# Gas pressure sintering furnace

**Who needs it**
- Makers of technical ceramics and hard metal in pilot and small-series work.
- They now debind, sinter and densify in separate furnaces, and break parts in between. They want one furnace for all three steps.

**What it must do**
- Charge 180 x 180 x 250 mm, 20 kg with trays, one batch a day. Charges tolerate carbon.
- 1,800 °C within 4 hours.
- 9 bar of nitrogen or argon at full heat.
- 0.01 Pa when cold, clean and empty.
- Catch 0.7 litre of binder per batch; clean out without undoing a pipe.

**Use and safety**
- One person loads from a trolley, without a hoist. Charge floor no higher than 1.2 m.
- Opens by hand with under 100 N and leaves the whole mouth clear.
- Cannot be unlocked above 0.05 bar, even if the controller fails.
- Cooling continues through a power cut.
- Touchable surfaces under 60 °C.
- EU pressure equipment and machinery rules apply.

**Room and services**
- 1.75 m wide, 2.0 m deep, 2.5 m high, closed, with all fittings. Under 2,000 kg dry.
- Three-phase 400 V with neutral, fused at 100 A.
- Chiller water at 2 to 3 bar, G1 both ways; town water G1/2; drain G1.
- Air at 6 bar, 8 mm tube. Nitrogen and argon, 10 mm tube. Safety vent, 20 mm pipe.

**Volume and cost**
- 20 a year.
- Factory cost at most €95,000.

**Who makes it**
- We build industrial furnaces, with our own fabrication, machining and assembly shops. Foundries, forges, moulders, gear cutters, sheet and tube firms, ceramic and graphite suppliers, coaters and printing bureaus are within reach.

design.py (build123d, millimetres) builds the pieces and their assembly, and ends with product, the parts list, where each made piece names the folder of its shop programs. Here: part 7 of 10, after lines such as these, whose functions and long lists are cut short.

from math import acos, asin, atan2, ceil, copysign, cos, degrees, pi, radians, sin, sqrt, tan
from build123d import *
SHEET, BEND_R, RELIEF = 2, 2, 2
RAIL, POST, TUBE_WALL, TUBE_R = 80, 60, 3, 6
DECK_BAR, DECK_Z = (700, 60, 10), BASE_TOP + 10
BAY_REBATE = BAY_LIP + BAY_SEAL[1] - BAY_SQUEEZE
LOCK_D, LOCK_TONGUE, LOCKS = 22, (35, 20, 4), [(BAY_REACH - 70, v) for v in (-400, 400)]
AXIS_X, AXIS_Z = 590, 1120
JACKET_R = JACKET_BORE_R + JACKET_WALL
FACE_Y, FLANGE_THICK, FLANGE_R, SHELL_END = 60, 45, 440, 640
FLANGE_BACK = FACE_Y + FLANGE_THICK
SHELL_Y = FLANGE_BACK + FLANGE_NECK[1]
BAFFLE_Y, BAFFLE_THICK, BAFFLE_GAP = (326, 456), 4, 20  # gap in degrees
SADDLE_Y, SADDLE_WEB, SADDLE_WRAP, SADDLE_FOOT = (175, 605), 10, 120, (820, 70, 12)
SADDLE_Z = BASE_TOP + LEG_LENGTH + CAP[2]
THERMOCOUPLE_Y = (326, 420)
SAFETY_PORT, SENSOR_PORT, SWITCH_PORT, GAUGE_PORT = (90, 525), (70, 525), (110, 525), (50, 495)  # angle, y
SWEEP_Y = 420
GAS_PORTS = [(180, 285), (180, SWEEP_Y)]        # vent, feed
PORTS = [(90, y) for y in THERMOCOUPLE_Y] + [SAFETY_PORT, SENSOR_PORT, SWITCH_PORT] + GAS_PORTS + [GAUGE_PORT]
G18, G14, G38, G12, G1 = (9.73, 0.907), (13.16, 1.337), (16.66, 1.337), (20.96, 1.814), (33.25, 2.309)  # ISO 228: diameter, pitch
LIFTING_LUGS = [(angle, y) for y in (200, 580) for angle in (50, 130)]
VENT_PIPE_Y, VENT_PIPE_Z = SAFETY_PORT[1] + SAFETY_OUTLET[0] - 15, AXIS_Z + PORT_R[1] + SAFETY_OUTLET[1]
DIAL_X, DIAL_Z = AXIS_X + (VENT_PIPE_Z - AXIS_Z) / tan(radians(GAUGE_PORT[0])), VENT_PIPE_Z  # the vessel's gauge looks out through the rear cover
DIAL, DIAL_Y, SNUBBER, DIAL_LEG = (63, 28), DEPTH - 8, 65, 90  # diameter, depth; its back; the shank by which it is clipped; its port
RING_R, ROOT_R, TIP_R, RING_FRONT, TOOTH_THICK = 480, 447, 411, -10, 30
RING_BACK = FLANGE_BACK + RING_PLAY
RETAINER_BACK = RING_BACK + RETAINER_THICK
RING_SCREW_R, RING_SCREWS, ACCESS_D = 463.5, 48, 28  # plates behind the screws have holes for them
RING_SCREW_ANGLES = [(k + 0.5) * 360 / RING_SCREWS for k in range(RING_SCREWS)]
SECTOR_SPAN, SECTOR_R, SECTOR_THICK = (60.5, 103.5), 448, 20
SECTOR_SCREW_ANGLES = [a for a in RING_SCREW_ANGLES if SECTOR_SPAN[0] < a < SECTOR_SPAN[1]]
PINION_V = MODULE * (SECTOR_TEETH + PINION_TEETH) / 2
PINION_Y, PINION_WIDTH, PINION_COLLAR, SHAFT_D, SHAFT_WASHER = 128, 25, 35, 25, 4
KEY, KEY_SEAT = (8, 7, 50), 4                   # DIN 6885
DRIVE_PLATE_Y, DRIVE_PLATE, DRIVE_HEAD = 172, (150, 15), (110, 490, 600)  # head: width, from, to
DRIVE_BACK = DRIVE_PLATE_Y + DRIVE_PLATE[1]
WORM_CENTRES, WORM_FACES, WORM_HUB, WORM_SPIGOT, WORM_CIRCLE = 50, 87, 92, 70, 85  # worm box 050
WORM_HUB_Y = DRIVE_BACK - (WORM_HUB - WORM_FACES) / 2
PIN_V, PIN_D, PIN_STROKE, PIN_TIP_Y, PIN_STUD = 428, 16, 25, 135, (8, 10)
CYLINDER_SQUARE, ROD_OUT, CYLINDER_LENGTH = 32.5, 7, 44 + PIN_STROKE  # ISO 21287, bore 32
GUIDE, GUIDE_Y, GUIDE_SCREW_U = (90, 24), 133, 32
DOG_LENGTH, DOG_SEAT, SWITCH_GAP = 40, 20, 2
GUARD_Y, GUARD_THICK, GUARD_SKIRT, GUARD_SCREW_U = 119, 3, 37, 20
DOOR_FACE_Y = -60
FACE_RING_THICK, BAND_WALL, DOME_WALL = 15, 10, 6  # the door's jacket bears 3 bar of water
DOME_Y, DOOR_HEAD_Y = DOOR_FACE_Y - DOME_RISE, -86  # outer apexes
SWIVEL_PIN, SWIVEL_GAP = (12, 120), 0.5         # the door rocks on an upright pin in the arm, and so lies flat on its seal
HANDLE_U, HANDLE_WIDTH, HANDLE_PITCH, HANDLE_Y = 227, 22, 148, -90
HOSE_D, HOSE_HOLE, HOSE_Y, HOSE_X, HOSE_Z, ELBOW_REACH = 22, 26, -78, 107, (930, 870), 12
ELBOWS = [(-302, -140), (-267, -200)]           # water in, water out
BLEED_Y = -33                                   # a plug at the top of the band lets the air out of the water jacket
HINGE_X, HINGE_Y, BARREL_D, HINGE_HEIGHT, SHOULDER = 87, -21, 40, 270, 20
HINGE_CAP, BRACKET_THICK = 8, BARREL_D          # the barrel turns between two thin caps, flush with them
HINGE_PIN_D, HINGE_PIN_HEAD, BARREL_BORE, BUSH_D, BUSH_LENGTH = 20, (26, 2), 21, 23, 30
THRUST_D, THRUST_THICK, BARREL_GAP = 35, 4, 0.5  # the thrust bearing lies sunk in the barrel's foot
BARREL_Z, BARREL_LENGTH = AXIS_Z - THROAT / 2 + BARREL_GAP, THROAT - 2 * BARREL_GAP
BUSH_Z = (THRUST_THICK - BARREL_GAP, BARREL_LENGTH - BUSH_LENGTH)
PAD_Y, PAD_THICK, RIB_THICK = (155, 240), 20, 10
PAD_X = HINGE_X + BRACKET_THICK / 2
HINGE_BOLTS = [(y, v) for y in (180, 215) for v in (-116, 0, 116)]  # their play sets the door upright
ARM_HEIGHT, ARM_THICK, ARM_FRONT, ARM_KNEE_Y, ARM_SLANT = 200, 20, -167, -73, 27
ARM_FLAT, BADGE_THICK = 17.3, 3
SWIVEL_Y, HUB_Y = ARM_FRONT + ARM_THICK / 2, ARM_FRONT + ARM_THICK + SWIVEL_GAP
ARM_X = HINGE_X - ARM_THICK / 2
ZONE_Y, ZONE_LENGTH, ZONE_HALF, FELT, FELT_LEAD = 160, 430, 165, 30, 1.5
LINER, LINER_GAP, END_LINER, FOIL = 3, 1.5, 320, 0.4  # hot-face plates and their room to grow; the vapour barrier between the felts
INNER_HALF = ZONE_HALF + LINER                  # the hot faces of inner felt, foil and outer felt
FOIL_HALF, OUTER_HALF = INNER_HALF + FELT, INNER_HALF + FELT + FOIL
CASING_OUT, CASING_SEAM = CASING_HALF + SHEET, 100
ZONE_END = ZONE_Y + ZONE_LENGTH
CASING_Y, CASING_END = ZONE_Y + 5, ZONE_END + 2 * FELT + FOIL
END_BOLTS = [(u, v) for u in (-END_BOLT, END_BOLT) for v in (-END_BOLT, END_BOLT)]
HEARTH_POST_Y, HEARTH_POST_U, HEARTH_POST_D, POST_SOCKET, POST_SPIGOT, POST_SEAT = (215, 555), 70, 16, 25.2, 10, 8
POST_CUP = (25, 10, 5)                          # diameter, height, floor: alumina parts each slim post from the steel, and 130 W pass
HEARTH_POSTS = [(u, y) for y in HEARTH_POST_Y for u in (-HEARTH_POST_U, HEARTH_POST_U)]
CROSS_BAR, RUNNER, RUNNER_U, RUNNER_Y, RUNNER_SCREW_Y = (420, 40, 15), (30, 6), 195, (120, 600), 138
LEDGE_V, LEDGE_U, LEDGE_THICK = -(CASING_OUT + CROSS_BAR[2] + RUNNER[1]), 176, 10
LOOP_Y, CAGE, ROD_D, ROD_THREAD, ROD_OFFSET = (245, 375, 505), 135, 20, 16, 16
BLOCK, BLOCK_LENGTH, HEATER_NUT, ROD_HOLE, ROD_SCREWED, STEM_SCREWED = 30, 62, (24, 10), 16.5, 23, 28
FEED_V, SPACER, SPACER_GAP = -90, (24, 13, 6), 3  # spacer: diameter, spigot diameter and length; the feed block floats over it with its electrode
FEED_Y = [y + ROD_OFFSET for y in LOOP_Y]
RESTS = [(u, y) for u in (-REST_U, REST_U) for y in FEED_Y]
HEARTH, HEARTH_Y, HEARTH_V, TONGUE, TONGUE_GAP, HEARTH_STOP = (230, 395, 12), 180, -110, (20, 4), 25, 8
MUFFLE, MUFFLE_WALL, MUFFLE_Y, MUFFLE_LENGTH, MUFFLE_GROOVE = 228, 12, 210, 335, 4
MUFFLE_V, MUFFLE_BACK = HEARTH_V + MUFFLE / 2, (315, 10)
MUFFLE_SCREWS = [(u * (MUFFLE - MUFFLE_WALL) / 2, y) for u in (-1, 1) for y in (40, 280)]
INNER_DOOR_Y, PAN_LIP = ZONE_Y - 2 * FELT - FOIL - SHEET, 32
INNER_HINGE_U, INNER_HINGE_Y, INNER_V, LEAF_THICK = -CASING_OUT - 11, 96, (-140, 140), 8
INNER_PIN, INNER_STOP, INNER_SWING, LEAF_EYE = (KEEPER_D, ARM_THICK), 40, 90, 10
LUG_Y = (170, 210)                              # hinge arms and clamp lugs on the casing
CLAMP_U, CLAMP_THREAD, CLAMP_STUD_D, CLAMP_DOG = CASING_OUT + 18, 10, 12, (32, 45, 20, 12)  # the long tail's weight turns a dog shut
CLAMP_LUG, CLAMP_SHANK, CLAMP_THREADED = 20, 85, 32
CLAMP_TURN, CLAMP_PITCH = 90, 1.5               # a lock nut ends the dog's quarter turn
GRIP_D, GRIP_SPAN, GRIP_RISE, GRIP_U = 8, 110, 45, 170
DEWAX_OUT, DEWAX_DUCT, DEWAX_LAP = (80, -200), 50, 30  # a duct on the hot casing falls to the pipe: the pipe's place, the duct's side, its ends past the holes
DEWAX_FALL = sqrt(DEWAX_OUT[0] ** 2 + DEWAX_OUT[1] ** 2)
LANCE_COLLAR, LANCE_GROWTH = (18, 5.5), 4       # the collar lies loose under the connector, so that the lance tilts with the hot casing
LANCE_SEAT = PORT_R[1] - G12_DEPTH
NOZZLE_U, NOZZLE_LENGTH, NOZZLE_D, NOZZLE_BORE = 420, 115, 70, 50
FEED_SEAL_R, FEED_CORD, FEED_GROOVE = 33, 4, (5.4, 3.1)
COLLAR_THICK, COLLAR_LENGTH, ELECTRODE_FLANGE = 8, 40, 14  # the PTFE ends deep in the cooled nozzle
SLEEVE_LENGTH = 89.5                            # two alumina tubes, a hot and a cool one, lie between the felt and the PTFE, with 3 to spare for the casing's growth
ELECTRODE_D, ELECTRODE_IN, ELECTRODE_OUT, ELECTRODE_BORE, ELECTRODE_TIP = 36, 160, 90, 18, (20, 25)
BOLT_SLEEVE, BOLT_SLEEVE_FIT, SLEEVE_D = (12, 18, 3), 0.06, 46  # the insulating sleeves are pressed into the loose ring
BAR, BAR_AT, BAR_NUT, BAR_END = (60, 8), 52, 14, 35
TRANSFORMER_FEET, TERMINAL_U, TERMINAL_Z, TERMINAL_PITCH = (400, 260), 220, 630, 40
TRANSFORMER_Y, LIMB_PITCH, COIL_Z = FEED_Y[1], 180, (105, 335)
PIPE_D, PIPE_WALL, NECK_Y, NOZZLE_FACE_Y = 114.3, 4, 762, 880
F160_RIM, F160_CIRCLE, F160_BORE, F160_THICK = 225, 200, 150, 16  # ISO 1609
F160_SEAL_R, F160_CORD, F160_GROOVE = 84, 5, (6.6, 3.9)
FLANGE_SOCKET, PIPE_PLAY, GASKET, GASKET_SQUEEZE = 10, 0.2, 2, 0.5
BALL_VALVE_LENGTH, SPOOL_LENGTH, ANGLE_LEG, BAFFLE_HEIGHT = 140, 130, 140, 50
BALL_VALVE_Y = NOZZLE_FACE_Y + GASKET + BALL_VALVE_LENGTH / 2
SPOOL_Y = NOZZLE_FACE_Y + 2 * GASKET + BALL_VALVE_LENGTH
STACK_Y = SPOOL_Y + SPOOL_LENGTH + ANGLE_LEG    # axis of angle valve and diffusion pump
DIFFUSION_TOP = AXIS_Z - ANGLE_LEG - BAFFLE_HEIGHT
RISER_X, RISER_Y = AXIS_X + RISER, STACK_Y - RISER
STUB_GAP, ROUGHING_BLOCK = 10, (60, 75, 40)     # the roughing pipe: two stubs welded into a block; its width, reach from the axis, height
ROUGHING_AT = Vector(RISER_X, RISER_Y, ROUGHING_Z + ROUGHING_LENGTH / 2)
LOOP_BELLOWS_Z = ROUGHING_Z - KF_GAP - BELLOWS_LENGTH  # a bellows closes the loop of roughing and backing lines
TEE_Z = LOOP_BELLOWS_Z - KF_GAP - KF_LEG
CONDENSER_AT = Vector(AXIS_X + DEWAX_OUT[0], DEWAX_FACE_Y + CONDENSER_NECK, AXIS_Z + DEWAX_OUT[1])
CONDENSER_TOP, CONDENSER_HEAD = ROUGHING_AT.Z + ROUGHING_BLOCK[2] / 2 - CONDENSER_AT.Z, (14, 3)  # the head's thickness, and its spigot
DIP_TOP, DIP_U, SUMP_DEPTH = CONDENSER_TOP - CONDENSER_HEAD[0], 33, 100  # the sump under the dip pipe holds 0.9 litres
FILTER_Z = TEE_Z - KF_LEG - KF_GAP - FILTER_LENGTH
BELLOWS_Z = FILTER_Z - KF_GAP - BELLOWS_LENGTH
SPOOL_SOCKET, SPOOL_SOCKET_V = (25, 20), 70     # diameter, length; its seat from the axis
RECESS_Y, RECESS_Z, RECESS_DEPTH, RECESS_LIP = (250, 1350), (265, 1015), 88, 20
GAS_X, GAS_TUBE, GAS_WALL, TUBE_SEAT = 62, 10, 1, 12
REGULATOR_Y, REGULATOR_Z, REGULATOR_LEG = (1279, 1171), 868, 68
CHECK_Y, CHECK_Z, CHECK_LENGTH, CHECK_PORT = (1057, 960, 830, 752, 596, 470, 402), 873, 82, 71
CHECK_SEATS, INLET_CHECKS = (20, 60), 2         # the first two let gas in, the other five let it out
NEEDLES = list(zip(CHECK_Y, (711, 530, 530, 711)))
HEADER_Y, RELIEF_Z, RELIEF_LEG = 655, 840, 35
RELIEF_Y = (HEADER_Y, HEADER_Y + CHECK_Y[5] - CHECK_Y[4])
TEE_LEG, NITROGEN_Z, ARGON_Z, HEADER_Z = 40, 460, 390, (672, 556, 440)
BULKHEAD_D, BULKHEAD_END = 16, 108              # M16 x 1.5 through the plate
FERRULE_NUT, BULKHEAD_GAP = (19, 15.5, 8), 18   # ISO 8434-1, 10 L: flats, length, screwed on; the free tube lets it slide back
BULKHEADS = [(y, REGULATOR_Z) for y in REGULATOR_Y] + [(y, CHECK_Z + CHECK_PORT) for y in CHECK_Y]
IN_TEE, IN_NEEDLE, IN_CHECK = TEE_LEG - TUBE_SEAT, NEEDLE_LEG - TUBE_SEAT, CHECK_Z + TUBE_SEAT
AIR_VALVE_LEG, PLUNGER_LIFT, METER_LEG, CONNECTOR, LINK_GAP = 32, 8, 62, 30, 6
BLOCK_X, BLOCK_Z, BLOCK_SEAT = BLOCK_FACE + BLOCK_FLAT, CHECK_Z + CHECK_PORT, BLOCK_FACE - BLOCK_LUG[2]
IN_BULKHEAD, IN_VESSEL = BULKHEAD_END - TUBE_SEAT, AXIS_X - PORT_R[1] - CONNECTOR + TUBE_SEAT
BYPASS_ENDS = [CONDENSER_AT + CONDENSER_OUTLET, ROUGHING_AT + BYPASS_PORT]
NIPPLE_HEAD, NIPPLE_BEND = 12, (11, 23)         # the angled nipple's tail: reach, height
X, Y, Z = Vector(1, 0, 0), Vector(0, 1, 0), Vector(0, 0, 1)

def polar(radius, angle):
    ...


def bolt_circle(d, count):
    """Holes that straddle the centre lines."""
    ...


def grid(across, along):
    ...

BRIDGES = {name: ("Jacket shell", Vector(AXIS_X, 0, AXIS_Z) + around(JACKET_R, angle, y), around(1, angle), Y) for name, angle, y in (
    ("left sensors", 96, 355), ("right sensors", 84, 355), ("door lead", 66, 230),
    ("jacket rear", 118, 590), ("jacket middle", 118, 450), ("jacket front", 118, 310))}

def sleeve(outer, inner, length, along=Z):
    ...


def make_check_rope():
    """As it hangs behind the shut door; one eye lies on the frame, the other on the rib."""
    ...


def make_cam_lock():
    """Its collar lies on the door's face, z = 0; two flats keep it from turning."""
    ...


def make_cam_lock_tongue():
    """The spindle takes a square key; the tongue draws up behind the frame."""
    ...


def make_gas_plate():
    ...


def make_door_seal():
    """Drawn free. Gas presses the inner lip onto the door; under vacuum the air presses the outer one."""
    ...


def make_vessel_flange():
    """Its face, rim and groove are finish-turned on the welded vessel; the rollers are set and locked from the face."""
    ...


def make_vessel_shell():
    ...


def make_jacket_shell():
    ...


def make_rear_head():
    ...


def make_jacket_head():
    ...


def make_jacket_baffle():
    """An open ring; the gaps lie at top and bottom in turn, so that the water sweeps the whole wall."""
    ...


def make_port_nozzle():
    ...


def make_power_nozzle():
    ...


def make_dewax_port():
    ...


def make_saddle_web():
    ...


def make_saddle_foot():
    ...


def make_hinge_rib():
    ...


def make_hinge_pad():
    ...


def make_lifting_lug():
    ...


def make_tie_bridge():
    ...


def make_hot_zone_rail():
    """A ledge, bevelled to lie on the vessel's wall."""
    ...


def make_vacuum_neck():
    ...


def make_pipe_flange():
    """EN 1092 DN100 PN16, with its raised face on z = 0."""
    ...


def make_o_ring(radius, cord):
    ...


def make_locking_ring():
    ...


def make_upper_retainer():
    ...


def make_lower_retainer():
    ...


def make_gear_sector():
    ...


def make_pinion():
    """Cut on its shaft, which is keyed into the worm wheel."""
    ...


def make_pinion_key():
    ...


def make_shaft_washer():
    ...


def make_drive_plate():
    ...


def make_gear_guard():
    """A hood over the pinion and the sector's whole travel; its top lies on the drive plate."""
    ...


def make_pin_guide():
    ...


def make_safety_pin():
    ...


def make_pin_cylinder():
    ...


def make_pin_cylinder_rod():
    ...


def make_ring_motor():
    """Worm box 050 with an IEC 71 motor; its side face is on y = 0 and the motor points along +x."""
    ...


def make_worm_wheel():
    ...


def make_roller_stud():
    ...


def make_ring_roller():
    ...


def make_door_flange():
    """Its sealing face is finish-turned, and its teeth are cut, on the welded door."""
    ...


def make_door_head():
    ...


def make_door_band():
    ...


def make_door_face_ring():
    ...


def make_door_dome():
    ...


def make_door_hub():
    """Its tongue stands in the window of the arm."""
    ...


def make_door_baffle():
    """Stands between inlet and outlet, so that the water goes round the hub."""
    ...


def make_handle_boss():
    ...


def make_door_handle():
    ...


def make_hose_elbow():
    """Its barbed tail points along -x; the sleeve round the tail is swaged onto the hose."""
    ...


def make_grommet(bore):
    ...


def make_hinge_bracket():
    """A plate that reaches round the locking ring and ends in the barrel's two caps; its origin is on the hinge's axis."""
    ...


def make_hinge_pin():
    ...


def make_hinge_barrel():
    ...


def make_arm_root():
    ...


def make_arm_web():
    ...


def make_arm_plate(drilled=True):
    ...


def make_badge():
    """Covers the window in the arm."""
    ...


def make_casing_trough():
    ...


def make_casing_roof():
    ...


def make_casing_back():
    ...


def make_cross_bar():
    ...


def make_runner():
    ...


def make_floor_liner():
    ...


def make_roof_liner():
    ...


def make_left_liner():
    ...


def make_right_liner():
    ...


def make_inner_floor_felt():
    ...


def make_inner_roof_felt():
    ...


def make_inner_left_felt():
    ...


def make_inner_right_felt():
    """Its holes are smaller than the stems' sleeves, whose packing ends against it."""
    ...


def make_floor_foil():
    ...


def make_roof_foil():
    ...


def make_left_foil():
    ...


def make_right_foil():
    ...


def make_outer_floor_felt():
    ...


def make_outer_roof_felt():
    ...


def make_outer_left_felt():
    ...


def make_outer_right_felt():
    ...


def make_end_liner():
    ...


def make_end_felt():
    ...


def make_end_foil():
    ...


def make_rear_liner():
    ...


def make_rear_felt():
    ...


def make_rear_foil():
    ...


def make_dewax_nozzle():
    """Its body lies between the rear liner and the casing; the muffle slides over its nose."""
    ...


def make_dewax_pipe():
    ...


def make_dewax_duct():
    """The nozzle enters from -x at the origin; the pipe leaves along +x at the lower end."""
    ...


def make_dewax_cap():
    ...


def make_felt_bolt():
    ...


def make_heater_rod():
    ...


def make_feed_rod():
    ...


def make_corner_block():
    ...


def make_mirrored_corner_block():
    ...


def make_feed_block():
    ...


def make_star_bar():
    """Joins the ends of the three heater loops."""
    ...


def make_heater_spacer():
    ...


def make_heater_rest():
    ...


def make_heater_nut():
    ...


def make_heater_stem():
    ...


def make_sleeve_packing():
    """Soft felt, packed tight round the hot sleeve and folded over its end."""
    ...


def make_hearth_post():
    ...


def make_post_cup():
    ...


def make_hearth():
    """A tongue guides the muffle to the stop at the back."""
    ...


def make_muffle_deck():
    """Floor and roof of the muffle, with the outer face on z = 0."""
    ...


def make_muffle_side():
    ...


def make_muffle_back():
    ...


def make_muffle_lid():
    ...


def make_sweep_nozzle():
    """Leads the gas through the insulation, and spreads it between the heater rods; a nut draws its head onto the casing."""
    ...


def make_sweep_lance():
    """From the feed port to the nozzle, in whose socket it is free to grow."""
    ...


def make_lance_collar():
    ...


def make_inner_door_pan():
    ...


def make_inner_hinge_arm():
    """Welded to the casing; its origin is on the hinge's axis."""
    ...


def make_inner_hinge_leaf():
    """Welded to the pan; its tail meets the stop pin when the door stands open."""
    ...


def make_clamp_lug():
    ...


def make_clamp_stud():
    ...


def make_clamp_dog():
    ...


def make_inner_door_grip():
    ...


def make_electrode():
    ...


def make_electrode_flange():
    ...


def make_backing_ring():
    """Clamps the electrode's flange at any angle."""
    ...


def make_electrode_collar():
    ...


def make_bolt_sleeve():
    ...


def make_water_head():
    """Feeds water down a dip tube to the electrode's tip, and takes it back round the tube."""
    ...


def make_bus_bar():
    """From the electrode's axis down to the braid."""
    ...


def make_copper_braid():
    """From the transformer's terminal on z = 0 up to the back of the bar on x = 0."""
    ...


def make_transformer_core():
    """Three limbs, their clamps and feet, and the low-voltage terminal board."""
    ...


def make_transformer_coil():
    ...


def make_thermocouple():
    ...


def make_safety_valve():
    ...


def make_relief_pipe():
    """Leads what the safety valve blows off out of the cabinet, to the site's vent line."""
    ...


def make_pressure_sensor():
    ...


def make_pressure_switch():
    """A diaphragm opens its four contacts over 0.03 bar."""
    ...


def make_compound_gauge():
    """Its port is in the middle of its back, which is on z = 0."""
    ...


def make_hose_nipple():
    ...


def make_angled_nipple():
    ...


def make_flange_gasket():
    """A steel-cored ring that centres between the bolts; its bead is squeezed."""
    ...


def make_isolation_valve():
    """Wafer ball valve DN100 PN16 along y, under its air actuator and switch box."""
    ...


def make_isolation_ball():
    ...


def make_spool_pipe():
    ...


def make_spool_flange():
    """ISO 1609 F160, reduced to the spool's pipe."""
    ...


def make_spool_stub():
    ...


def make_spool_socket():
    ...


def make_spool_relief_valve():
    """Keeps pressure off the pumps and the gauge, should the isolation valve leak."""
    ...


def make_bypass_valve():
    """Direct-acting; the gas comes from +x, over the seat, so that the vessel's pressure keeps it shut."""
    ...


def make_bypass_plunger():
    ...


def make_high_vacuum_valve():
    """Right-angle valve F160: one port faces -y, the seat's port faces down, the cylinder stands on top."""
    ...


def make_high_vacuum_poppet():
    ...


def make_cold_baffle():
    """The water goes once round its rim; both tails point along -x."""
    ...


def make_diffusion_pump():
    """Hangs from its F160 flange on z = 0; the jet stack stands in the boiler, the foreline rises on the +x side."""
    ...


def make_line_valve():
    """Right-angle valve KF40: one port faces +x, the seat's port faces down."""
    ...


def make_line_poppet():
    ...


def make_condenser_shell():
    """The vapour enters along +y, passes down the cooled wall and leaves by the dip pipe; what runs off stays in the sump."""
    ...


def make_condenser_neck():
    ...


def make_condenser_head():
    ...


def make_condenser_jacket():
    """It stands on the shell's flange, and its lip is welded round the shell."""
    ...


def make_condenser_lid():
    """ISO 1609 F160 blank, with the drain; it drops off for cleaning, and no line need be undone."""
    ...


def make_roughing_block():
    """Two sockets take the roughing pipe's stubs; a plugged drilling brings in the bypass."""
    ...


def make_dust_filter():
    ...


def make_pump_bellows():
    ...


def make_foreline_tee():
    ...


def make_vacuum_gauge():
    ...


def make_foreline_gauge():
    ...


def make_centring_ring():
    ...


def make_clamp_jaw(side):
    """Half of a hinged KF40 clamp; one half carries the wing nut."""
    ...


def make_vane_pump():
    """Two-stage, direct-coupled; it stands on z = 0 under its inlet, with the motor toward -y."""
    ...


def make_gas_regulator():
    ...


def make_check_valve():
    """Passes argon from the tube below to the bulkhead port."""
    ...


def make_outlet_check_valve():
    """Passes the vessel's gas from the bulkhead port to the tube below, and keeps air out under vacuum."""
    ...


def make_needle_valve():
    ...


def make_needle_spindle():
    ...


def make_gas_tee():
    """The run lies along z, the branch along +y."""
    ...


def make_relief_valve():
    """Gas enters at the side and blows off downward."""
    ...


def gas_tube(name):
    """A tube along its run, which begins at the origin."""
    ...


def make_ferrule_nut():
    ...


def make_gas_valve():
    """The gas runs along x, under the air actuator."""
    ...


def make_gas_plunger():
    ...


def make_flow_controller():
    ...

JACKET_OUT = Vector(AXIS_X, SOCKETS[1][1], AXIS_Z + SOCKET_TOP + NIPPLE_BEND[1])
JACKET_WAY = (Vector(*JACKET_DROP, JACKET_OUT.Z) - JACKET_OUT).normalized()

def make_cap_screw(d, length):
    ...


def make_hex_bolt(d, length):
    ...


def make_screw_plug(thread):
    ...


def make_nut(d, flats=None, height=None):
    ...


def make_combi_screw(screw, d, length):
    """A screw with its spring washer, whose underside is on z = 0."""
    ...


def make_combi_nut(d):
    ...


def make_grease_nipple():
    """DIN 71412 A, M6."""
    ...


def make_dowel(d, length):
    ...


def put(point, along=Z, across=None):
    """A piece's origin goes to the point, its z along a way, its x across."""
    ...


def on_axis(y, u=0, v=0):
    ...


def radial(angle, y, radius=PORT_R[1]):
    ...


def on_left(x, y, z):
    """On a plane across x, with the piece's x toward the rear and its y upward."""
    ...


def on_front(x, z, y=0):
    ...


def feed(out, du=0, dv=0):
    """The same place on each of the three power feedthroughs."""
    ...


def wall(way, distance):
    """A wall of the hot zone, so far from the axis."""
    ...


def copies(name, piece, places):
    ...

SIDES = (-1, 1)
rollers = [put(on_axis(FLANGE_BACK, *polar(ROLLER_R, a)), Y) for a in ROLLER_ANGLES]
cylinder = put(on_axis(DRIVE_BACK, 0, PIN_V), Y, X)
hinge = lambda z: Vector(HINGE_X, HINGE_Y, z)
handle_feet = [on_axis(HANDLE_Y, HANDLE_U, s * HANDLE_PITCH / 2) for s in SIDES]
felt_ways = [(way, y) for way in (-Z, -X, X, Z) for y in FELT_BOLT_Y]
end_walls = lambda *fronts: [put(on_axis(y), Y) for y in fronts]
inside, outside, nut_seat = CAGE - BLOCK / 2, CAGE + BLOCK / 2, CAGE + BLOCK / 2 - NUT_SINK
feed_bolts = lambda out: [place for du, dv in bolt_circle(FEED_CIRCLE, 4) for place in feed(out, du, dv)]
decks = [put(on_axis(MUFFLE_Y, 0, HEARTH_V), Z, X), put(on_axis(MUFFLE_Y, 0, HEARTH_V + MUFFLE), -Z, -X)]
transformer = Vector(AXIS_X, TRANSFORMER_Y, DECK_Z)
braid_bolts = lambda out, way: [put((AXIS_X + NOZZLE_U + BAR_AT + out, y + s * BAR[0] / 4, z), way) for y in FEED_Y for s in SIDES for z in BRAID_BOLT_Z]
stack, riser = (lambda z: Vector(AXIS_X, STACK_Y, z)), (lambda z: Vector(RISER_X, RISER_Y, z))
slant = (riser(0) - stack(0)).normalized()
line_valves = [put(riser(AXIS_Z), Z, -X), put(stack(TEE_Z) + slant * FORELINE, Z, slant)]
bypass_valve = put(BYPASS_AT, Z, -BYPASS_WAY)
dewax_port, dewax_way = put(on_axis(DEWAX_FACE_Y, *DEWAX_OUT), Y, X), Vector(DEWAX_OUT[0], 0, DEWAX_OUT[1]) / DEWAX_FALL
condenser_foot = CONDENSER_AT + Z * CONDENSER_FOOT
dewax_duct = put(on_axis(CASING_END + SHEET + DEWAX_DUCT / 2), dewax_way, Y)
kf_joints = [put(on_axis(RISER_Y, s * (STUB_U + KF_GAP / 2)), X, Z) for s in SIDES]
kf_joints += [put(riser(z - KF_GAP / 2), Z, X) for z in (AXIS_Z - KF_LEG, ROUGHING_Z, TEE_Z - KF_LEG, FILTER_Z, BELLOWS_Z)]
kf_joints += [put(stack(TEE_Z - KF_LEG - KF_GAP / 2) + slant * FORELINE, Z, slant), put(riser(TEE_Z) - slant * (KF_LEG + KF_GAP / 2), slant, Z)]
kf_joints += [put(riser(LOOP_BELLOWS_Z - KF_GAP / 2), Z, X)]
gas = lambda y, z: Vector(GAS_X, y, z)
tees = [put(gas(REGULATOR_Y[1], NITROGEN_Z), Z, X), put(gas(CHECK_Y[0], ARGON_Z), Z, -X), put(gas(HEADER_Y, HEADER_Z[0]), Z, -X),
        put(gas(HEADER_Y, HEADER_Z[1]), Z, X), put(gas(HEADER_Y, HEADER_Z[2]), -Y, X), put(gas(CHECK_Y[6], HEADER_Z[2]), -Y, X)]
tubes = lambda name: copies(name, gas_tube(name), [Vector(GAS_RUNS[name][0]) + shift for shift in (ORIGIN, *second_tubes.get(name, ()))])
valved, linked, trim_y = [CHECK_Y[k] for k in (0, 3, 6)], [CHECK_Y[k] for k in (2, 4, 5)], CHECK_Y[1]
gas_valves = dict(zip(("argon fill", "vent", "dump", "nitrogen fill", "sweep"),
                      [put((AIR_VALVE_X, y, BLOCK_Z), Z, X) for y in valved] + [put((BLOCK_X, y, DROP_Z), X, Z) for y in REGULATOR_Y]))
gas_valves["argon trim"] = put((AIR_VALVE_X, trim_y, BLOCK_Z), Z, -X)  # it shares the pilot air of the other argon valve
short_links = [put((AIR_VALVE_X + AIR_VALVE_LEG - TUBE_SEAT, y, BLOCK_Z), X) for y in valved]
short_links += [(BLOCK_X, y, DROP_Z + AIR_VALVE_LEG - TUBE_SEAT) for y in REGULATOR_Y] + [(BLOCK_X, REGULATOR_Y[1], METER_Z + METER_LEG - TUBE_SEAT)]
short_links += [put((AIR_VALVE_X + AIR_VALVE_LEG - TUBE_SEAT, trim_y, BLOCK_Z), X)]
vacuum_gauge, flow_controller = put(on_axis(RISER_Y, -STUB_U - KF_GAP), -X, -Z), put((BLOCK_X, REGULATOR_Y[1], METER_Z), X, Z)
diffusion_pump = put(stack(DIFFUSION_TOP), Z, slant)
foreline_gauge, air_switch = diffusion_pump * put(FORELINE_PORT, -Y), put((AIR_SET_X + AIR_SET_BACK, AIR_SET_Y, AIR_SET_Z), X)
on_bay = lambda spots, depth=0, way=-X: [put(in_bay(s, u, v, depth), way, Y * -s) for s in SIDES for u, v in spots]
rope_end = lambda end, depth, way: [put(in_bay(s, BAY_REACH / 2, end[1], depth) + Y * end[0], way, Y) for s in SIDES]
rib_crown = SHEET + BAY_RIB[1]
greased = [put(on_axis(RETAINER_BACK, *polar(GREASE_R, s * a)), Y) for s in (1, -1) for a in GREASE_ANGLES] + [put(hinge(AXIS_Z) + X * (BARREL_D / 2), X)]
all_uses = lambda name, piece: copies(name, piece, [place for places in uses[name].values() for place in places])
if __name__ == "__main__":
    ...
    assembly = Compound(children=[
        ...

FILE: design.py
        *copies("Check rope", make_check_rope(), rope_end((0, 0), (rib_crown + BAY_REBATE) / 2, X)),  # Check rope
        *copies("Cam lock", make_cam_lock(), on_bay(LOCKS)),  # Cam lock
        *copies("Cam lock tongue", make_cam_lock_tongue(), on_bay(LOCKS)),  # Cam lock tongue
        *all_uses("Cam lock nut", make_nut(LOCK_D, 27, 5)),  # Cam lock nut

        *copies("Vessel flange", make_vessel_flange(), [on_axis(FACE_Y)]),  # Vessel flange
        *copies("Vessel shell", make_vessel_shell(), [on_axis(SHELL_Y)]),  # Vessel shell
        *copies("Jacket shell", make_jacket_shell(), [on_axis(FLANGE_BACK)]),  # Jacket shell
        *copies("Rear head", make_rear_head(), [on_axis(SHELL_END)]),  # Rear head
        *copies("Jacket head", make_jacket_head(), [on_axis(SHELL_END)]),  # Jacket head
        *copies("Jacket baffle", make_jacket_baffle(), [Pos(on_axis(y)) * Rot(Y=180 * k) for k, y in enumerate(BAFFLE_Y)]),  # Jacket baffle
        *copies("Port nozzle", make_port_nozzle(), [radial(*port) for port in PORTS]),  # Port nozzle
        *all_uses("Hose nipple", make_hose_nipple()),  # Hose nipple
        *copies("Angled nipple", make_angled_nipple(), [put(JACKET_OUT - Z * NIPPLE_BEND[1], Z, JACKET_WAY)]),  # Angled nipple
        *copies("Lifting lug", make_lifting_lug(), [radial(*lug, JACKET_R) for lug in LIFTING_LUGS]),  # Lifting lug
        *copies("Tie bridge", make_tie_bridge(), [put(*place) for _, *place in BRIDGES.values()]),  # Tie bridge
        *copies("Power nozzle", make_power_nozzle(), feed(0)),  # Power nozzle
        *copies("Dewax port", make_dewax_port(), [dewax_port]),  # Dewax port
        *copies("Saddle web", make_saddle_web(), [on_axis(y - SADDLE_WEB / 2) for y in SADDLE_Y]),  # Saddle web
        *copies("Saddle foot", make_saddle_foot(), [(AXIS_X, y, SADDLE_Z) for y in SADDLE_Y]),  # Saddle foot
        *copies("Hinge rib", make_hinge_rib(), [on_axis(y) for y in (PAD_Y[0], PAD_Y[1] - RIB_THICK)]),  # Hinge rib
        *copies("Hinge pad", make_hinge_pad(), [(PAD_X, PAD_Y[0], AXIS_Z)]),  # Hinge pad
        *copies("Hot zone rail", make_hot_zone_rail(), [put(on_axis(sum(RUNNER_Y) / 2, s * LEDGE_U, LEDGE_V), Z, X * s) for s in SIDES]),  # Hot zone rail
        *copies("Vacuum neck", make_vacuum_neck(), [on_axis(NECK_Y)]),  # Vacuum neck
        *copies("Pipe flange", make_pipe_flange(), [put(on_axis(NOZZLE_FACE_Y), Y), put(on_axis(SPOOL_Y), -Y)]),  # Pipe flange
        *copies("Drive plate", make_drive_plate(), [on_axis(DRIVE_PLATE_Y)]),  # Drive plate
        *copies("Door seal", make_door_seal(), [put(on_axis(FACE_Y), Y)]),  # Door seal
        *copies("Thermocouple", make_thermocouple(), [radial(90, y) for y in THERMOCOUPLE_Y]),  # Thermocouple
        *copies("Safety valve", make_safety_valve(), [radial(*SAFETY_PORT) * Rot(Z=90)]),  # Safety valve
        *copies("Relief pipe", make_relief_pipe(), [(AXIS_X, VENT_PIPE_Y, VENT_PIPE_Z)]),  # Relief pipe
        *copies("Pressure sensor", make_pressure_sensor(), [radial(*SENSOR_PORT)]),  # Pressure sensor
        *copies("Pressure switch", make_pressure_switch(), [radial(*SWITCH_PORT)]),  # Pressure switch
        *copies("Compound gauge", make_compound_gauge(), [put((DIAL_X, DIAL_Y, DIAL_Z), Y, Z)]),  # Compound gauge
        *tubes("Gauge line tube"),  # Gauge line tube

        *copies("Locking ring", make_locking_ring(), [on_axis(RING_FRONT)]),  # Locking ring
        *copies("Upper retainer", make_upper_retainer(), [on_axis(RING_BACK)]),  # Upper retainer
        *copies("Lower retainer", make_lower_retainer(), [on_axis(RING_BACK)]),  # Lower retainer
        *copies("Retainer screw", make_cap_screw(16, 50), [put(on_axis(RETAINER_BACK, *polar(RING_SCREW_R, a)), Y) for a in RING_SCREW_ANGLES if a not in SECTOR_SCREW_ANGLES]),  # Retainer screw
        *copies("Gear sector", make_gear_sector(), [on_axis(RETAINER_BACK)]),  # Gear sector
        *copies("Sector screw", make_cap_screw(16, 70), [put(on_axis(RETAINER_BACK + SECTOR_THICK, *polar(RING_SCREW_R, a)), Y) for a in SECTOR_SCREW_ANGLES]),  # Sector screw
        *all_uses("Stop dowel", make_dowel(PIN_D, DOG_LENGTH)),  # Stop dowel
        *copies("Roller stud", make_roller_stud(), rollers),  # Roller stud
        *copies("Ring roller", make_ring_roller(), rollers),  # Ring roller
        *copies("Ring motor", make_ring_motor(), [on_axis(DRIVE_BACK, 0, PINION_V)]),  # Ring motor
        *copies("Worm wheel", make_worm_wheel(), [on_axis(WORM_HUB_Y, 0, PINION_V)]),  # Worm wheel
        *copies("Pinion", make_pinion(), [on_axis(PINION_Y, 0, PINION_V)]),  # Pinion
        *copies("Pinion key", make_pinion_key(), [on_axis(WORM_HUB_Y + WORM_HUB / 2, 0, PINION_V + SHAFT_D / 2 - KEY_SEAT)]),  # Pinion key
        *copies("Shaft washer", make_shaft_washer(), [put(on_axis(WORM_HUB_Y + WORM_HUB, 0, PINION_V), Y)]),  # Shaft washer
        *copies("Pin guide", make_pin_guide(), [on_axis(GUIDE_Y, 0, PIN_V)]),  # Pin guide
        *all_uses("Guide screw", make_cap_screw(8, 30)),  # Guide screw
        *copies("Safety pin", make_safety_pin(), [put(on_axis(PIN_TIP_Y, 0, PIN_V), Y)]),  # Safety pin
        *copies("Pin cylinder", make_pin_cylinder(), [cylinder]),  # Pin cylinder
        *copies("Pin cylinder rod", make_pin_cylinder_rod(), [cylinder]),  # Pin cylinder rod
        *copies("Cylinder screw", make_cap_screw(5, 80), [put(on_axis(DRIVE_BACK + CYLINDER_LENGTH, u, PIN_V + v), Y) for u, v in grid(CYLINDER_SQUARE, CYLINDER_SQUARE)]),  # Cylinder screw
        *copies("Gear guard", make_gear_guard(), [on_axis(GUARD_Y)]),  # Gear guard
        *copies("Grease nipple", make_grease_nipple(), greased),  # Grease nipple

        *copies("Door flange", make_door_flange(), [on_axis(0)]),  # Door flange
        *copies("Door head", make_door_head(), [on_axis(DOOR_HEAD_Y)]),  # Door head
        *copies("Door band", make_door_band(), [on_axis(DOOR_FACE_Y + FACE_RING_THICK)]),  # Door band
        *copies("Bleed plug", make_screw_plug(G18), [radial(90, BLEED_Y, JACKET_R), put(ROUGHING_AT - Y * ROUGHING_BLOCK[1], -Y)]),  # Bleed plug
        *copies("Door face ring", make_door_face_ring(), [on_axis(DOOR_FACE_Y)]),  # Door face ring
        *copies("Door dome", make_door_dome(), [on_axis(DOME_Y)]),  # Door dome
        *copies("Door hub", make_door_hub(), [put(on_axis(HUB_Y), Y, X)]),  # Door hub
        *copies("Door baffle", make_door_baffle(), [Pos(on_axis(0)) * Rot(Y=-sum(degrees(atan2(v, u)) for u, v in ELBOWS) / 2)]),  # Door baffle
        *copies("Handle boss", make_handle_boss(), [put(foot, Y) for foot in handle_feet]),  # Handle boss
        *copies("Door handle", make_door_handle(), [on_axis(HANDLE_Y, HANDLE_U)]),  # Door handle
        *copies("Hose elbow", make_hose_elbow(), [on_axis(DOOR_FACE_Y, u, v) for u, v in ELBOWS]),  # Hose elbow
        *copies("Hose grommet", make_grommet(HOSE_D), [on_front(HOSE_X, z) for z in HOSE_Z]),  # Hose grommet
        *copies("Hinge bracket", make_hinge_bracket(), [hinge(AXIS_Z)]),  # Hinge bracket
        *copies("Hinge bolt", make_cap_screw(12, 60), [put((PAD_X - BRACKET_THICK, y, AXIS_Z + v), -X) for y, v in HINGE_BOLTS]),  # Hinge bolt
        *copies("Hinge pin", make_hinge_pin(), [hinge(AXIS_Z + HINGE_HEIGHT / 2)]),  # Hinge pin
        *copies("Thrust bearing", sleeve(THRUST_D, HINGE_PIN_D, THRUST_THICK), [hinge(BARREL_Z - BARREL_GAP)]),  # Thrust bearing
        *copies("Hinge bush", sleeve(BUSH_D, HINGE_PIN_D, BUSH_LENGTH), [hinge(BARREL_Z + z) for z in BUSH_Z]),  # Hinge bush
        *copies("Hinge barrel", make_hinge_barrel(), [hinge(BARREL_Z)]),  # Hinge barrel
        *copies("Arm root", make_arm_root(), [put((ARM_X, HINGE_Y - ARM_FLAT, AXIS_Z), Z, -Y)]),  # Arm root
        *copies("Arm web", make_arm_web(), [Pos(ARM_X, ARM_KNEE_Y, AXIS_Z) * Rot(Z=-ARM_SLANT)]),  # Arm web
        *copies("Arm plate", make_arm_plate(), [on_axis(ARM_FRONT)]),  # Arm plate
        *copies("Swivel pin", make_dowel(*SWIVEL_PIN), [on_axis(SWIVEL_Y, 0, -SWIVEL_PIN[1] / 2)]),  # Swivel pin
        *copies("Badge", make_badge(), [put(on_axis(ARM_FRONT), -Y)]),  # Badge

        *copies("Casing trough", make_casing_trough(), [on_axis(CASING_Y)]),  # Casing trough
        *copies("Casing roof", make_casing_roof(), [on_axis(CASING_Y)]),  # Casing roof
        *copies("Casing back", make_casing_back(), [put(on_axis(CASING_END), Y)]),  # Casing back
        *copies("Cross bar", make_cross_bar(), [on_axis(y, 0, -CASING_OUT) for y in HEARTH_POST_Y]),  # Cross bar
        *copies("Runner", make_runner(), [on_axis(RUNNER_Y[0], s * RUNNER_U, LEDGE_V) for s in SIDES]),  # Runner
        *copies("Floor liner", make_floor_liner(), wall(-Z, ZONE_HALF)),  # Floor liner
        *copies("Roof liner", make_roof_liner(), wall(Z, ZONE_HALF)),  # Roof liner
        *copies("Left liner", make_left_liner(), wall(-X, ZONE_HALF)),  # Left liner
        *copies("Right liner", make_right_liner(), wall(X, ZONE_HALF)),  # Right liner
        *copies("Inner floor felt", make_inner_floor_felt(), wall(-Z, INNER_HALF)),  # Inner floor felt
        *copies("Inner roof felt", make_inner_roof_felt(), wall(Z, INNER_HALF)),  # Inner roof felt
        *copies("Inner left felt", make_inner_left_felt(), wall(-X, INNER_HALF)),  # Inner left felt
        *copies("Inner right felt", make_inner_right_felt(), wall(X, INNER_HALF)),  # Inner right felt
        *copies("Floor foil", make_floor_foil(), wall(-Z, FOIL_HALF)),  # Floor foil
        *copies("Roof foil", make_roof_foil(), wall(Z, FOIL_HALF)),  # Roof foil
        *copies("Left foil", make_left_foil(), wall(-X, FOIL_HALF)),  # Left foil
        *copies("Right foil", make_right_foil(), wall(X, FOIL_HALF)),  # Right foil
        *copies("Outer floor felt", make_outer_floor_felt(), wall(-Z, OUTER_HALF)),  # Outer floor felt
        *copies("Outer roof felt", make_outer_roof_felt(), wall(Z, OUTER_HALF)),  # Outer roof felt
        *copies("Outer left felt", make_outer_left_felt(), wall(-X, OUTER_HALF)),  # Outer left felt
        *copies("Outer right felt", make_outer_right_felt(), wall(X, OUTER_HALF)),  # Outer right felt
        *copies("Rear liner", make_rear_liner(), end_walls(ZONE_END - LINER)),  # Rear liner
        *copies("Rear felt", make_rear_felt(), end_walls(CASING_END - FELT, ZONE_END)),  # Rear felt
        *copies("Rear foil", make_rear_foil(), end_walls(ZONE_END + FELT)),  # Rear foil
        *copies("Dewax nozzle", make_dewax_nozzle(), end_walls(ZONE_END)),  # Dewax nozzle
        *copies("Dewax duct", make_dewax_duct(), [dewax_duct]),  # Dewax duct
        *copies("Dewax cap", make_dewax_cap(), [dewax_duct * Pos(Z * z) for z in (-DEWAX_LAP - SHEET, DEWAX_FALL + DEWAX_LAP)]),  # Dewax cap
        *copies("Dewax pipe", make_dewax_pipe(), [put(on_axis(CASING_END + SHEET + DEWAX_DUCT - TUBE_WALL, *DEWAX_OUT), Y), put(CONDENSER_AT + (DIP_U, 0, DIP_TOP), -Z)]),  # Dewax pipe

        *copies("End liner", make_end_liner(), end_walls(ZONE_Y)),  # End liner
        *copies("End felt", make_end_felt(), end_walls(INNER_DOOR_Y + SHEET, ZONE_Y - FELT)),  # End felt
        *copies("End foil", make_end_foil(), end_walls(ZONE_Y - FELT - FOIL)),  # End foil
        *copies("Felt bolt", make_felt_bolt(), [put(on_axis(y) + way * ZONE_HALF, -way) for way, y in felt_ways]
                + [put(on_axis(y, u, v), way) for y, way in ((ZONE_END - LINER, -Y), (ZONE_Y + LINER, Y)) for u, v in END_BOLTS]),  # Felt bolt
        *all_uses("Felt nut", make_nut(8)),  # Felt nut
        *copies("Heater rod", make_heater_rod(), [put(on_axis(y, -inside, s * CAGE), X) for s in SIDES for y in FEED_Y] + [on_axis(y - ROD_OFFSET, -CAGE, -inside) for y in LOOP_Y]),  # Heater rod
        *copies("Feed rod", make_feed_rod(), [on_axis(y - ROD_OFFSET, CAGE, FEED_V + BLOCK / 2) for y in LOOP_Y]),  # Feed rod
        *copies("Corner block", make_corner_block(), [put(on_axis(y, s * CAGE, s * CAGE), Z * -s, X * -s) for s in SIDES for y in LOOP_Y]),  # Corner block
        *copies("Mirrored corner block", make_mirrored_corner_block(), [on_axis(y, -CAGE, CAGE) for y in LOOP_Y]),  # Mirrored corner block
        *copies("Feed block", make_feed_block(), [on_axis(y, CAGE, FEED_V) for y in LOOP_Y]),  # Feed block
        *copies("Star bar", make_star_bar(), [on_axis(LOOP_Y[1], CAGE, -CAGE)]),  # Star bar
        *copies("Heater spacer", make_heater_spacer(), [on_axis(y - ROD_OFFSET, CAGE, -inside) for y in LOOP_Y]),  # Heater spacer
        *copies("Heater rest", make_heater_rest(), [on_axis(y, u, -ZONE_HALF) for u, y in RESTS]),  # Heater rest
        *copies("Heater nut", make_heater_nut(), [put(on_axis(y, u * nut_seat, v * CAGE), X * u) for u in SIDES for v in SIDES for y in FEED_Y]
                + [put(on_axis(y - ROD_OFFSET, u * CAGE, v * nut_seat), Z * v) for u, v in ((-1, -1), (-1, 1), (1, 1)) for y in LOOP_Y] + [put(on_axis(SWEEP_Y, -ZONE_HALF), X)]),  # Heater nut
        *copies("Post cup", make_post_cup(), [on_axis(y, u, -CASING_OUT - POST_SEAT) for u, y in HEARTH_POSTS]),  # Post cup
        *copies("Hearth post", make_hearth_post(), [on_axis(y, u, POST_CUP[2] - CASING_OUT - POST_SEAT) for u, y in HEARTH_POSTS]),  # Hearth post
        *copies("Hearth", make_hearth(), [on_axis(HEARTH_Y, 0, HEARTH_V)]),  # Hearth
        *copies("Sweep nozzle", make_sweep_nozzle(), [radial(*GAS_PORTS[1], CASING_OUT)]),  # Sweep nozzle
        *copies("Sweep lance", make_sweep_lance(), [put(on_axis(SWEEP_Y, -LANCE_SEAT - LANCE_COLLAR[1]), X)]),  # Sweep lance
        *copies("Lance collar", make_lance_collar(), [radial(*GAS_PORTS[1], LANCE_SEAT)]),  # Lance collar
        *copies("Muffle deck", make_muffle_deck(), decks),  # Muffle deck
        *copies("Muffle side", make_muffle_side(), [on_axis(MUFFLE_Y, s * (MUFFLE - MUFFLE_WALL) / 2, MUFFLE_V) for s in SIDES]),  # Muffle side
        *copies("Muffle back", make_muffle_back(), [on_axis(MUFFLE_Y + MUFFLE_BACK[0], 0, HEARTH_V + MUFFLE_WALL - MUFFLE_GROOVE)]),  # Muffle back
        *copies("Muffle screw", make_cap_screw(5, 16), [deck * put((u, y, MUFFLE_WALL / 2), -Z) for deck in decks for u, y in MUFFLE_SCREWS]),  # Muffle screw
        *copies("Muffle lid", make_muffle_lid(), [on_axis(MUFFLE_Y, 0, MUFFLE_V - 0.1)]),  # Muffle lid
        *copies("Inner door pan", make_inner_door_pan(), [put(on_axis(INNER_DOOR_Y), Y)]),  # Inner door pan
        *copies("Inner door grip", make_inner_door_grip(), [on_axis(INNER_DOOR_Y, GRIP_U)]),  # Inner door grip
        *copies("Inner hinge arm", make_inner_hinge_arm(), [on_axis(INNER_HINGE_Y, INNER_HINGE_U, v) for v in INNER_V]),  # Inner hinge arm
        *copies("Inner hinge leaf", make_inner_hinge_leaf(), [on_axis(INNER_HINGE_Y, INNER_HINGE_U, v) for v in INNER_V]),  # Inner hinge leaf
        *all_uses("Inner hinge pin", make_dowel(*INNER_PIN)),  # Inner hinge pin
        *copies("Clamp lug", make_clamp_lug(), [on_axis(LUG_Y[0], CLAMP_U, v) for v in INNER_V]),  # Clamp lug
        *copies("Clamp stud", make_clamp_stud(), [put(on_axis(LUG_Y[0] + CLAMP_LUG, CLAMP_U, v), -Y) for v in INNER_V]),  # Clamp stud
        *copies("Clamp dog", make_clamp_dog(), [put(on_axis(INNER_DOOR_Y, CLAMP_U, v), -Y, X) for v in INNER_V]),  # Clamp dog
        *copies("Clamp nut", make_nut(CLAMP_THREAD), [put(on_axis(INNER_DOOR_Y - CLAMP_DOG[3] - CLAMP_PITCH * CLAMP_TURN / 360, CLAMP_U, v), -Y) for v in INNER_V]),  # Clamp nut

        *copies("Heater stem", make_heater_stem(), feed(outside - NOZZLE_U)),  # Heater stem
        *copies("Stem sleeve", sleeve(SLEEVE_D, ELECTRODE_D + 0.5, SLEEVE_LENGTH), feed(-COLLAR_LENGTH - 2 * SLEEVE_LENGTH) + feed(-COLLAR_LENGTH - SLEEVE_LENGTH)),  # Stem sleeve
        *copies("Sleeve packing", make_sleeve_packing(), feed(OUTER_HALF - NOZZLE_U)),  # Sleeve packing
        *copies("Electrode", make_electrode(), feed(0)),  # Electrode
        *copies("Electrode flange", make_electrode_flange(), feed(COLLAR_THICK)),  # Electrode flange
        *copies("Backing ring", make_backing_ring(), feed(COLLAR_THICK)),  # Backing ring
        *copies("Electrode collar", make_electrode_collar(), feed(0)),  # Electrode collar
        *copies("Electrode seal", make_o_ring(FEED_SEAL_R, FEED_CORD), feed(FEED_CORD / 2 - FEED_GROOVE[1]) + feed(COLLAR_THICK + FEED_GROOVE[1] - FEED_CORD / 2)
                + [dewax_port * Pos(Z * (FEED_CORD / 2 - FEED_GROOVE[1]))]),  # Electrode seal
        *copies("Bolt sleeve", make_bolt_sleeve(), feed_bolts(COLLAR_THICK + ELECTRODE_FLANGE)),  # Bolt sleeve
        *copies("Electrode screw", make_combi_screw(make_cap_screw, 8, 40), feed_bolts(COLLAR_THICK + ELECTRODE_FLANGE + BOLT_SLEEVE[2])),  # Electrode screw
        *copies("Bar nut", make_nut(ELECTRODE_D, 55, BAR_NUT), feed(BAR_AT - BAR_NUT) + feed(BAR_AT + BAR[1])),  # Bar nut
        *copies("Water head", make_water_head(), [place * Rot(Z=90) for place in feed(ELECTRODE_OUT)]),  # Water head
        *copies("Bus bar", make_bus_bar(), [on_axis(y, NOZZLE_U + BAR_AT, FEED_V) for y in FEED_Y]),  # Bus bar
        *copies("Copper braid", make_copper_braid(), [(AXIS_X + NOZZLE_U + BAR_AT, y, TERMINAL_Z) for y in FEED_Y]),  # Copper braid
        *copies("Braid screw", make_combi_screw(make_cap_screw, 8, 30), braid_bolts(BAR[1], X)),  # Braid screw
        *copies("Braid nut", make_combi_nut(8), braid_bolts(-BAR[1], -X)),  # Braid nut
        *copies("Transformer core", make_transformer_core(), [transformer]),  # Transformer core
        *copies("Transformer coil", make_transformer_coil(), [transformer + X * (k * LIMB_PITCH) for k in (-1, 0, 1)]),  # Transformer coil

        *copies("Isolation valve", make_isolation_valve(), [on_axis(BALL_VALVE_Y)]),  # Isolation valve
        *copies("Isolation ball", make_isolation_ball(), [on_axis(BALL_VALVE_Y)]),  # Isolation ball
        *copies("Flange gasket", make_flange_gasket(), [on_axis(y) for y in (NOZZLE_FACE_Y, SPOOL_Y - GASKET)]),  # Flange gasket
        *all_uses("Flange bolt", make_hex_bolt(16, 40)),  # Flange bolt
        *copies("Spool pipe", make_spool_pipe(), [on_axis(SPOOL_Y)]),  # Spool pipe
        *copies("Spool flange", make_spool_flange(), [put(on_axis(SPOOL_Y + SPOOL_LENGTH), Y), put(condenser_foot, -Z)]),  # Spool flange
        *all_uses("Spool stub", make_spool_stub()),  # Spool stub
        *copies("Spool socket", make_spool_socket(), [on_axis(RISER_Y, 0, -SPOOL_SOCKET_V)]),  # Spool socket
        *copies("Spool relief valve", make_spool_relief_valve(), [put(on_axis(RISER_Y, 0, -SPOOL_SOCKET_V), -Z)]),  # Spool relief valve
        *all_uses("Spool bolt", make_hex_bolt(10, 30)),  # Spool bolt
        *copies("High vacuum valve", make_high_vacuum_valve(), [stack(AXIS_Z)]),  # High vacuum valve
        *copies("High vacuum poppet", make_high_vacuum_poppet(), [stack(AXIS_Z)]),  # High vacuum poppet
        *copies("Cold baffle", make_cold_baffle(), [stack(DIFFUSION_TOP)]),  # Cold baffle
        *copies("Diffusion pump", make_diffusion_pump(), [diffusion_pump]),  # Diffusion pump
        *copies("Stack seal", make_o_ring(F160_SEAL_R, F160_CORD), [put(on_axis(STACK_Y - ANGLE_LEG + F160_GROOVE[1] - F160_CORD / 2), Y)]
                + [stack(DIFFUSION_TOP + z - F160_GROOVE[1] + F160_CORD / 2) for z in (BAFFLE_HEIGHT, 0)] + [condenser_foot + Z * (F160_CORD / 2 - F160_GROOVE[1])]),  # Stack seal
        *copies("Stack bolt", make_hex_bolt(10, 80), [put(stack(DIFFUSION_TOP - F160_THICK) + Vector(x, y), -Z) for x, y in bolt_circle(F160_CIRCLE, 8)]),  # Stack bolt
        *copies("Line valve", make_line_valve(), line_valves),  # Line valve
        *copies("Line poppet", make_line_poppet(), line_valves),  # Line poppet
        *copies("Condenser shell", make_condenser_shell(), [CONDENSER_AT]),  # Condenser shell
        *copies("Condenser neck", make_condenser_neck(), [dewax_port]),  # Condenser neck
        *copies("Condenser head", make_condenser_head(), [CONDENSER_AT + Z * CONDENSER_TOP]),  # Condenser head
        *copies("Condenser jacket", make_condenser_jacket(), [condenser_foot + Z * F160_THICK]),  # Condenser jacket
        *copies("Condenser lid", make_condenser_lid(), [condenser_foot]),  # Condenser lid
        *copies("Roughing block", make_roughing_block(), [ROUGHING_AT]),  # Roughing block
        *copies("Bypass tube", gas_tube("Bypass tube"), [put(end + Z * (CONNECTOR - TUBE_SEAT), Z, way) for end, way in zip(BYPASS_ENDS, (X, -X))]),  # Bypass tube
        *copies("Bypass valve", make_bypass_valve(), [bypass_valve]),  # Bypass valve
        *copies("Bypass plunger", make_bypass_plunger(), [bypass_valve]),  # Bypass plunger
        *copies("Foreline tee", make_foreline_tee(), [put(riser(TEE_Z), Z, -slant)]),  # Foreline tee
        *copies("Dust filter", make_dust_filter(), [riser(FILTER_Z)]),  # Dust filter
        *copies("Pump bellows", make_pump_bellows(), [riser(BELLOWS_Z), riser(LOOP_BELLOWS_Z)]),  # Pump bellows
        *copies("Vacuum gauge", make_vacuum_gauge(), [vacuum_gauge]),  # Vacuum gauge
        *copies("Foreline gauge", make_foreline_gauge(), [foreline_gauge]),  # Foreline gauge
        *copies("Centring ring", make_centring_ring(), kf_joints),  # Centring ring
        *copies("Flange clamp", make_clamp_jaw(-1), kf_joints),  # Flange clamp
        *copies("Flange clamp jaw", make_clamp_jaw(1), kf_joints),  # Flange clamp jaw
        *copies("Vane pump", make_vane_pump(), [riser(DECK_Z)]),  # Vane pump

        *copies("Gas plate", make_gas_plate(), [on_left(RECESS_DEPTH, RECESS_Y[0], RECESS_Z[0])]),  # Gas plate
        *copies("Gas regulator", make_gas_regulator(), [gas(y, REGULATOR_Z) for y in REGULATOR_Y]),  # Gas regulator
        *copies("Check valve", make_check_valve(), [gas(y, CHECK_Z) for y in CHECK_Y[:INLET_CHECKS]]),  # Check valve
        *copies("Outlet check valve", make_outlet_check_valve(), [gas(y, CHECK_Z) for y in CHECK_Y[INLET_CHECKS:]]),  # Outlet check valve
        *copies("Needle valve", make_needle_valve(), [gas(y, z) for y, z in NEEDLES]),  # Needle valve
        *copies("Needle spindle", make_needle_spindle(), [put(gas(y, z), -X) for y, z in NEEDLES]),  # Needle spindle
        *copies("Relief valve", make_relief_valve(), [gas(y, RELIEF_Z) for y in RELIEF_Y]),  # Relief valve
        *copies("Gas tee", make_gas_tee(), tees),  # Gas tee
        *tubes("Fill supply tube"),  # Fill supply tube
        *tubes("Sweep supply tube"),  # Sweep supply tube
        *tubes("Argon riser tube"),  # Argon riser tube
        *tubes("Argon branch tube"),  # Argon branch tube
        *tubes("Short valve tube"),  # Short valve tube
        *tubes("Long valve tube"),  # Long valve tube
        *tubes("Hand vent tube"),  # Hand vent tube
        *tubes("Vent branch tube"),  # Vent branch tube
        *tubes("Middle header tube"),  # Middle header tube
        *tubes("Relief tube"),  # Relief tube
        *tubes("Blow off tube"),  # Blow off tube
        *tubes("Exhaust tube"),  # Exhaust tube
        *tubes("Dump tube"),  # Dump tube
        *tubes("Fill loop tube"),  # Fill loop tube
        *tubes("Sweep loop tube"),  # Sweep loop tube
        *tubes("Vent line tube"),  # Vent line tube
        *tubes("Feed line tube"),  # Feed line tube
        *copies("Short link tube", gas_tube("Short link tube"), short_links),  # Short link tube
        *copies("Bulkhead link tube", gas_tube("Bulkhead link tube"), [put((IN_BULKHEAD, y, BLOCK_Z), X) for y in (*valved, trim_y)]),  # Bulkhead link tube
        *copies("Ferrule nut", make_ferrule_nut(), [put((BULKHEAD_END - FERRULE_NUT[2], y, z), X) for y, z in BULKHEADS]),  # Ferrule nut
        *copies("Long link tube", gas_tube("Long link tube"), [put((IN_BULKHEAD, y, BLOCK_Z), X) for y in linked] + [gas(HEADER_Y, HEADER_Z[0] + IN_TEE)]),  # Long link tube
        *copies("Gas valve", make_gas_valve(), gas_valves.values()),  # Gas valve
        *copies("Gas plunger", make_gas_plunger(), gas_valves.values()),  # Gas plunger
        *copies("Flow controller", make_flow_controller(), [flow_controller]),  # Flow controller
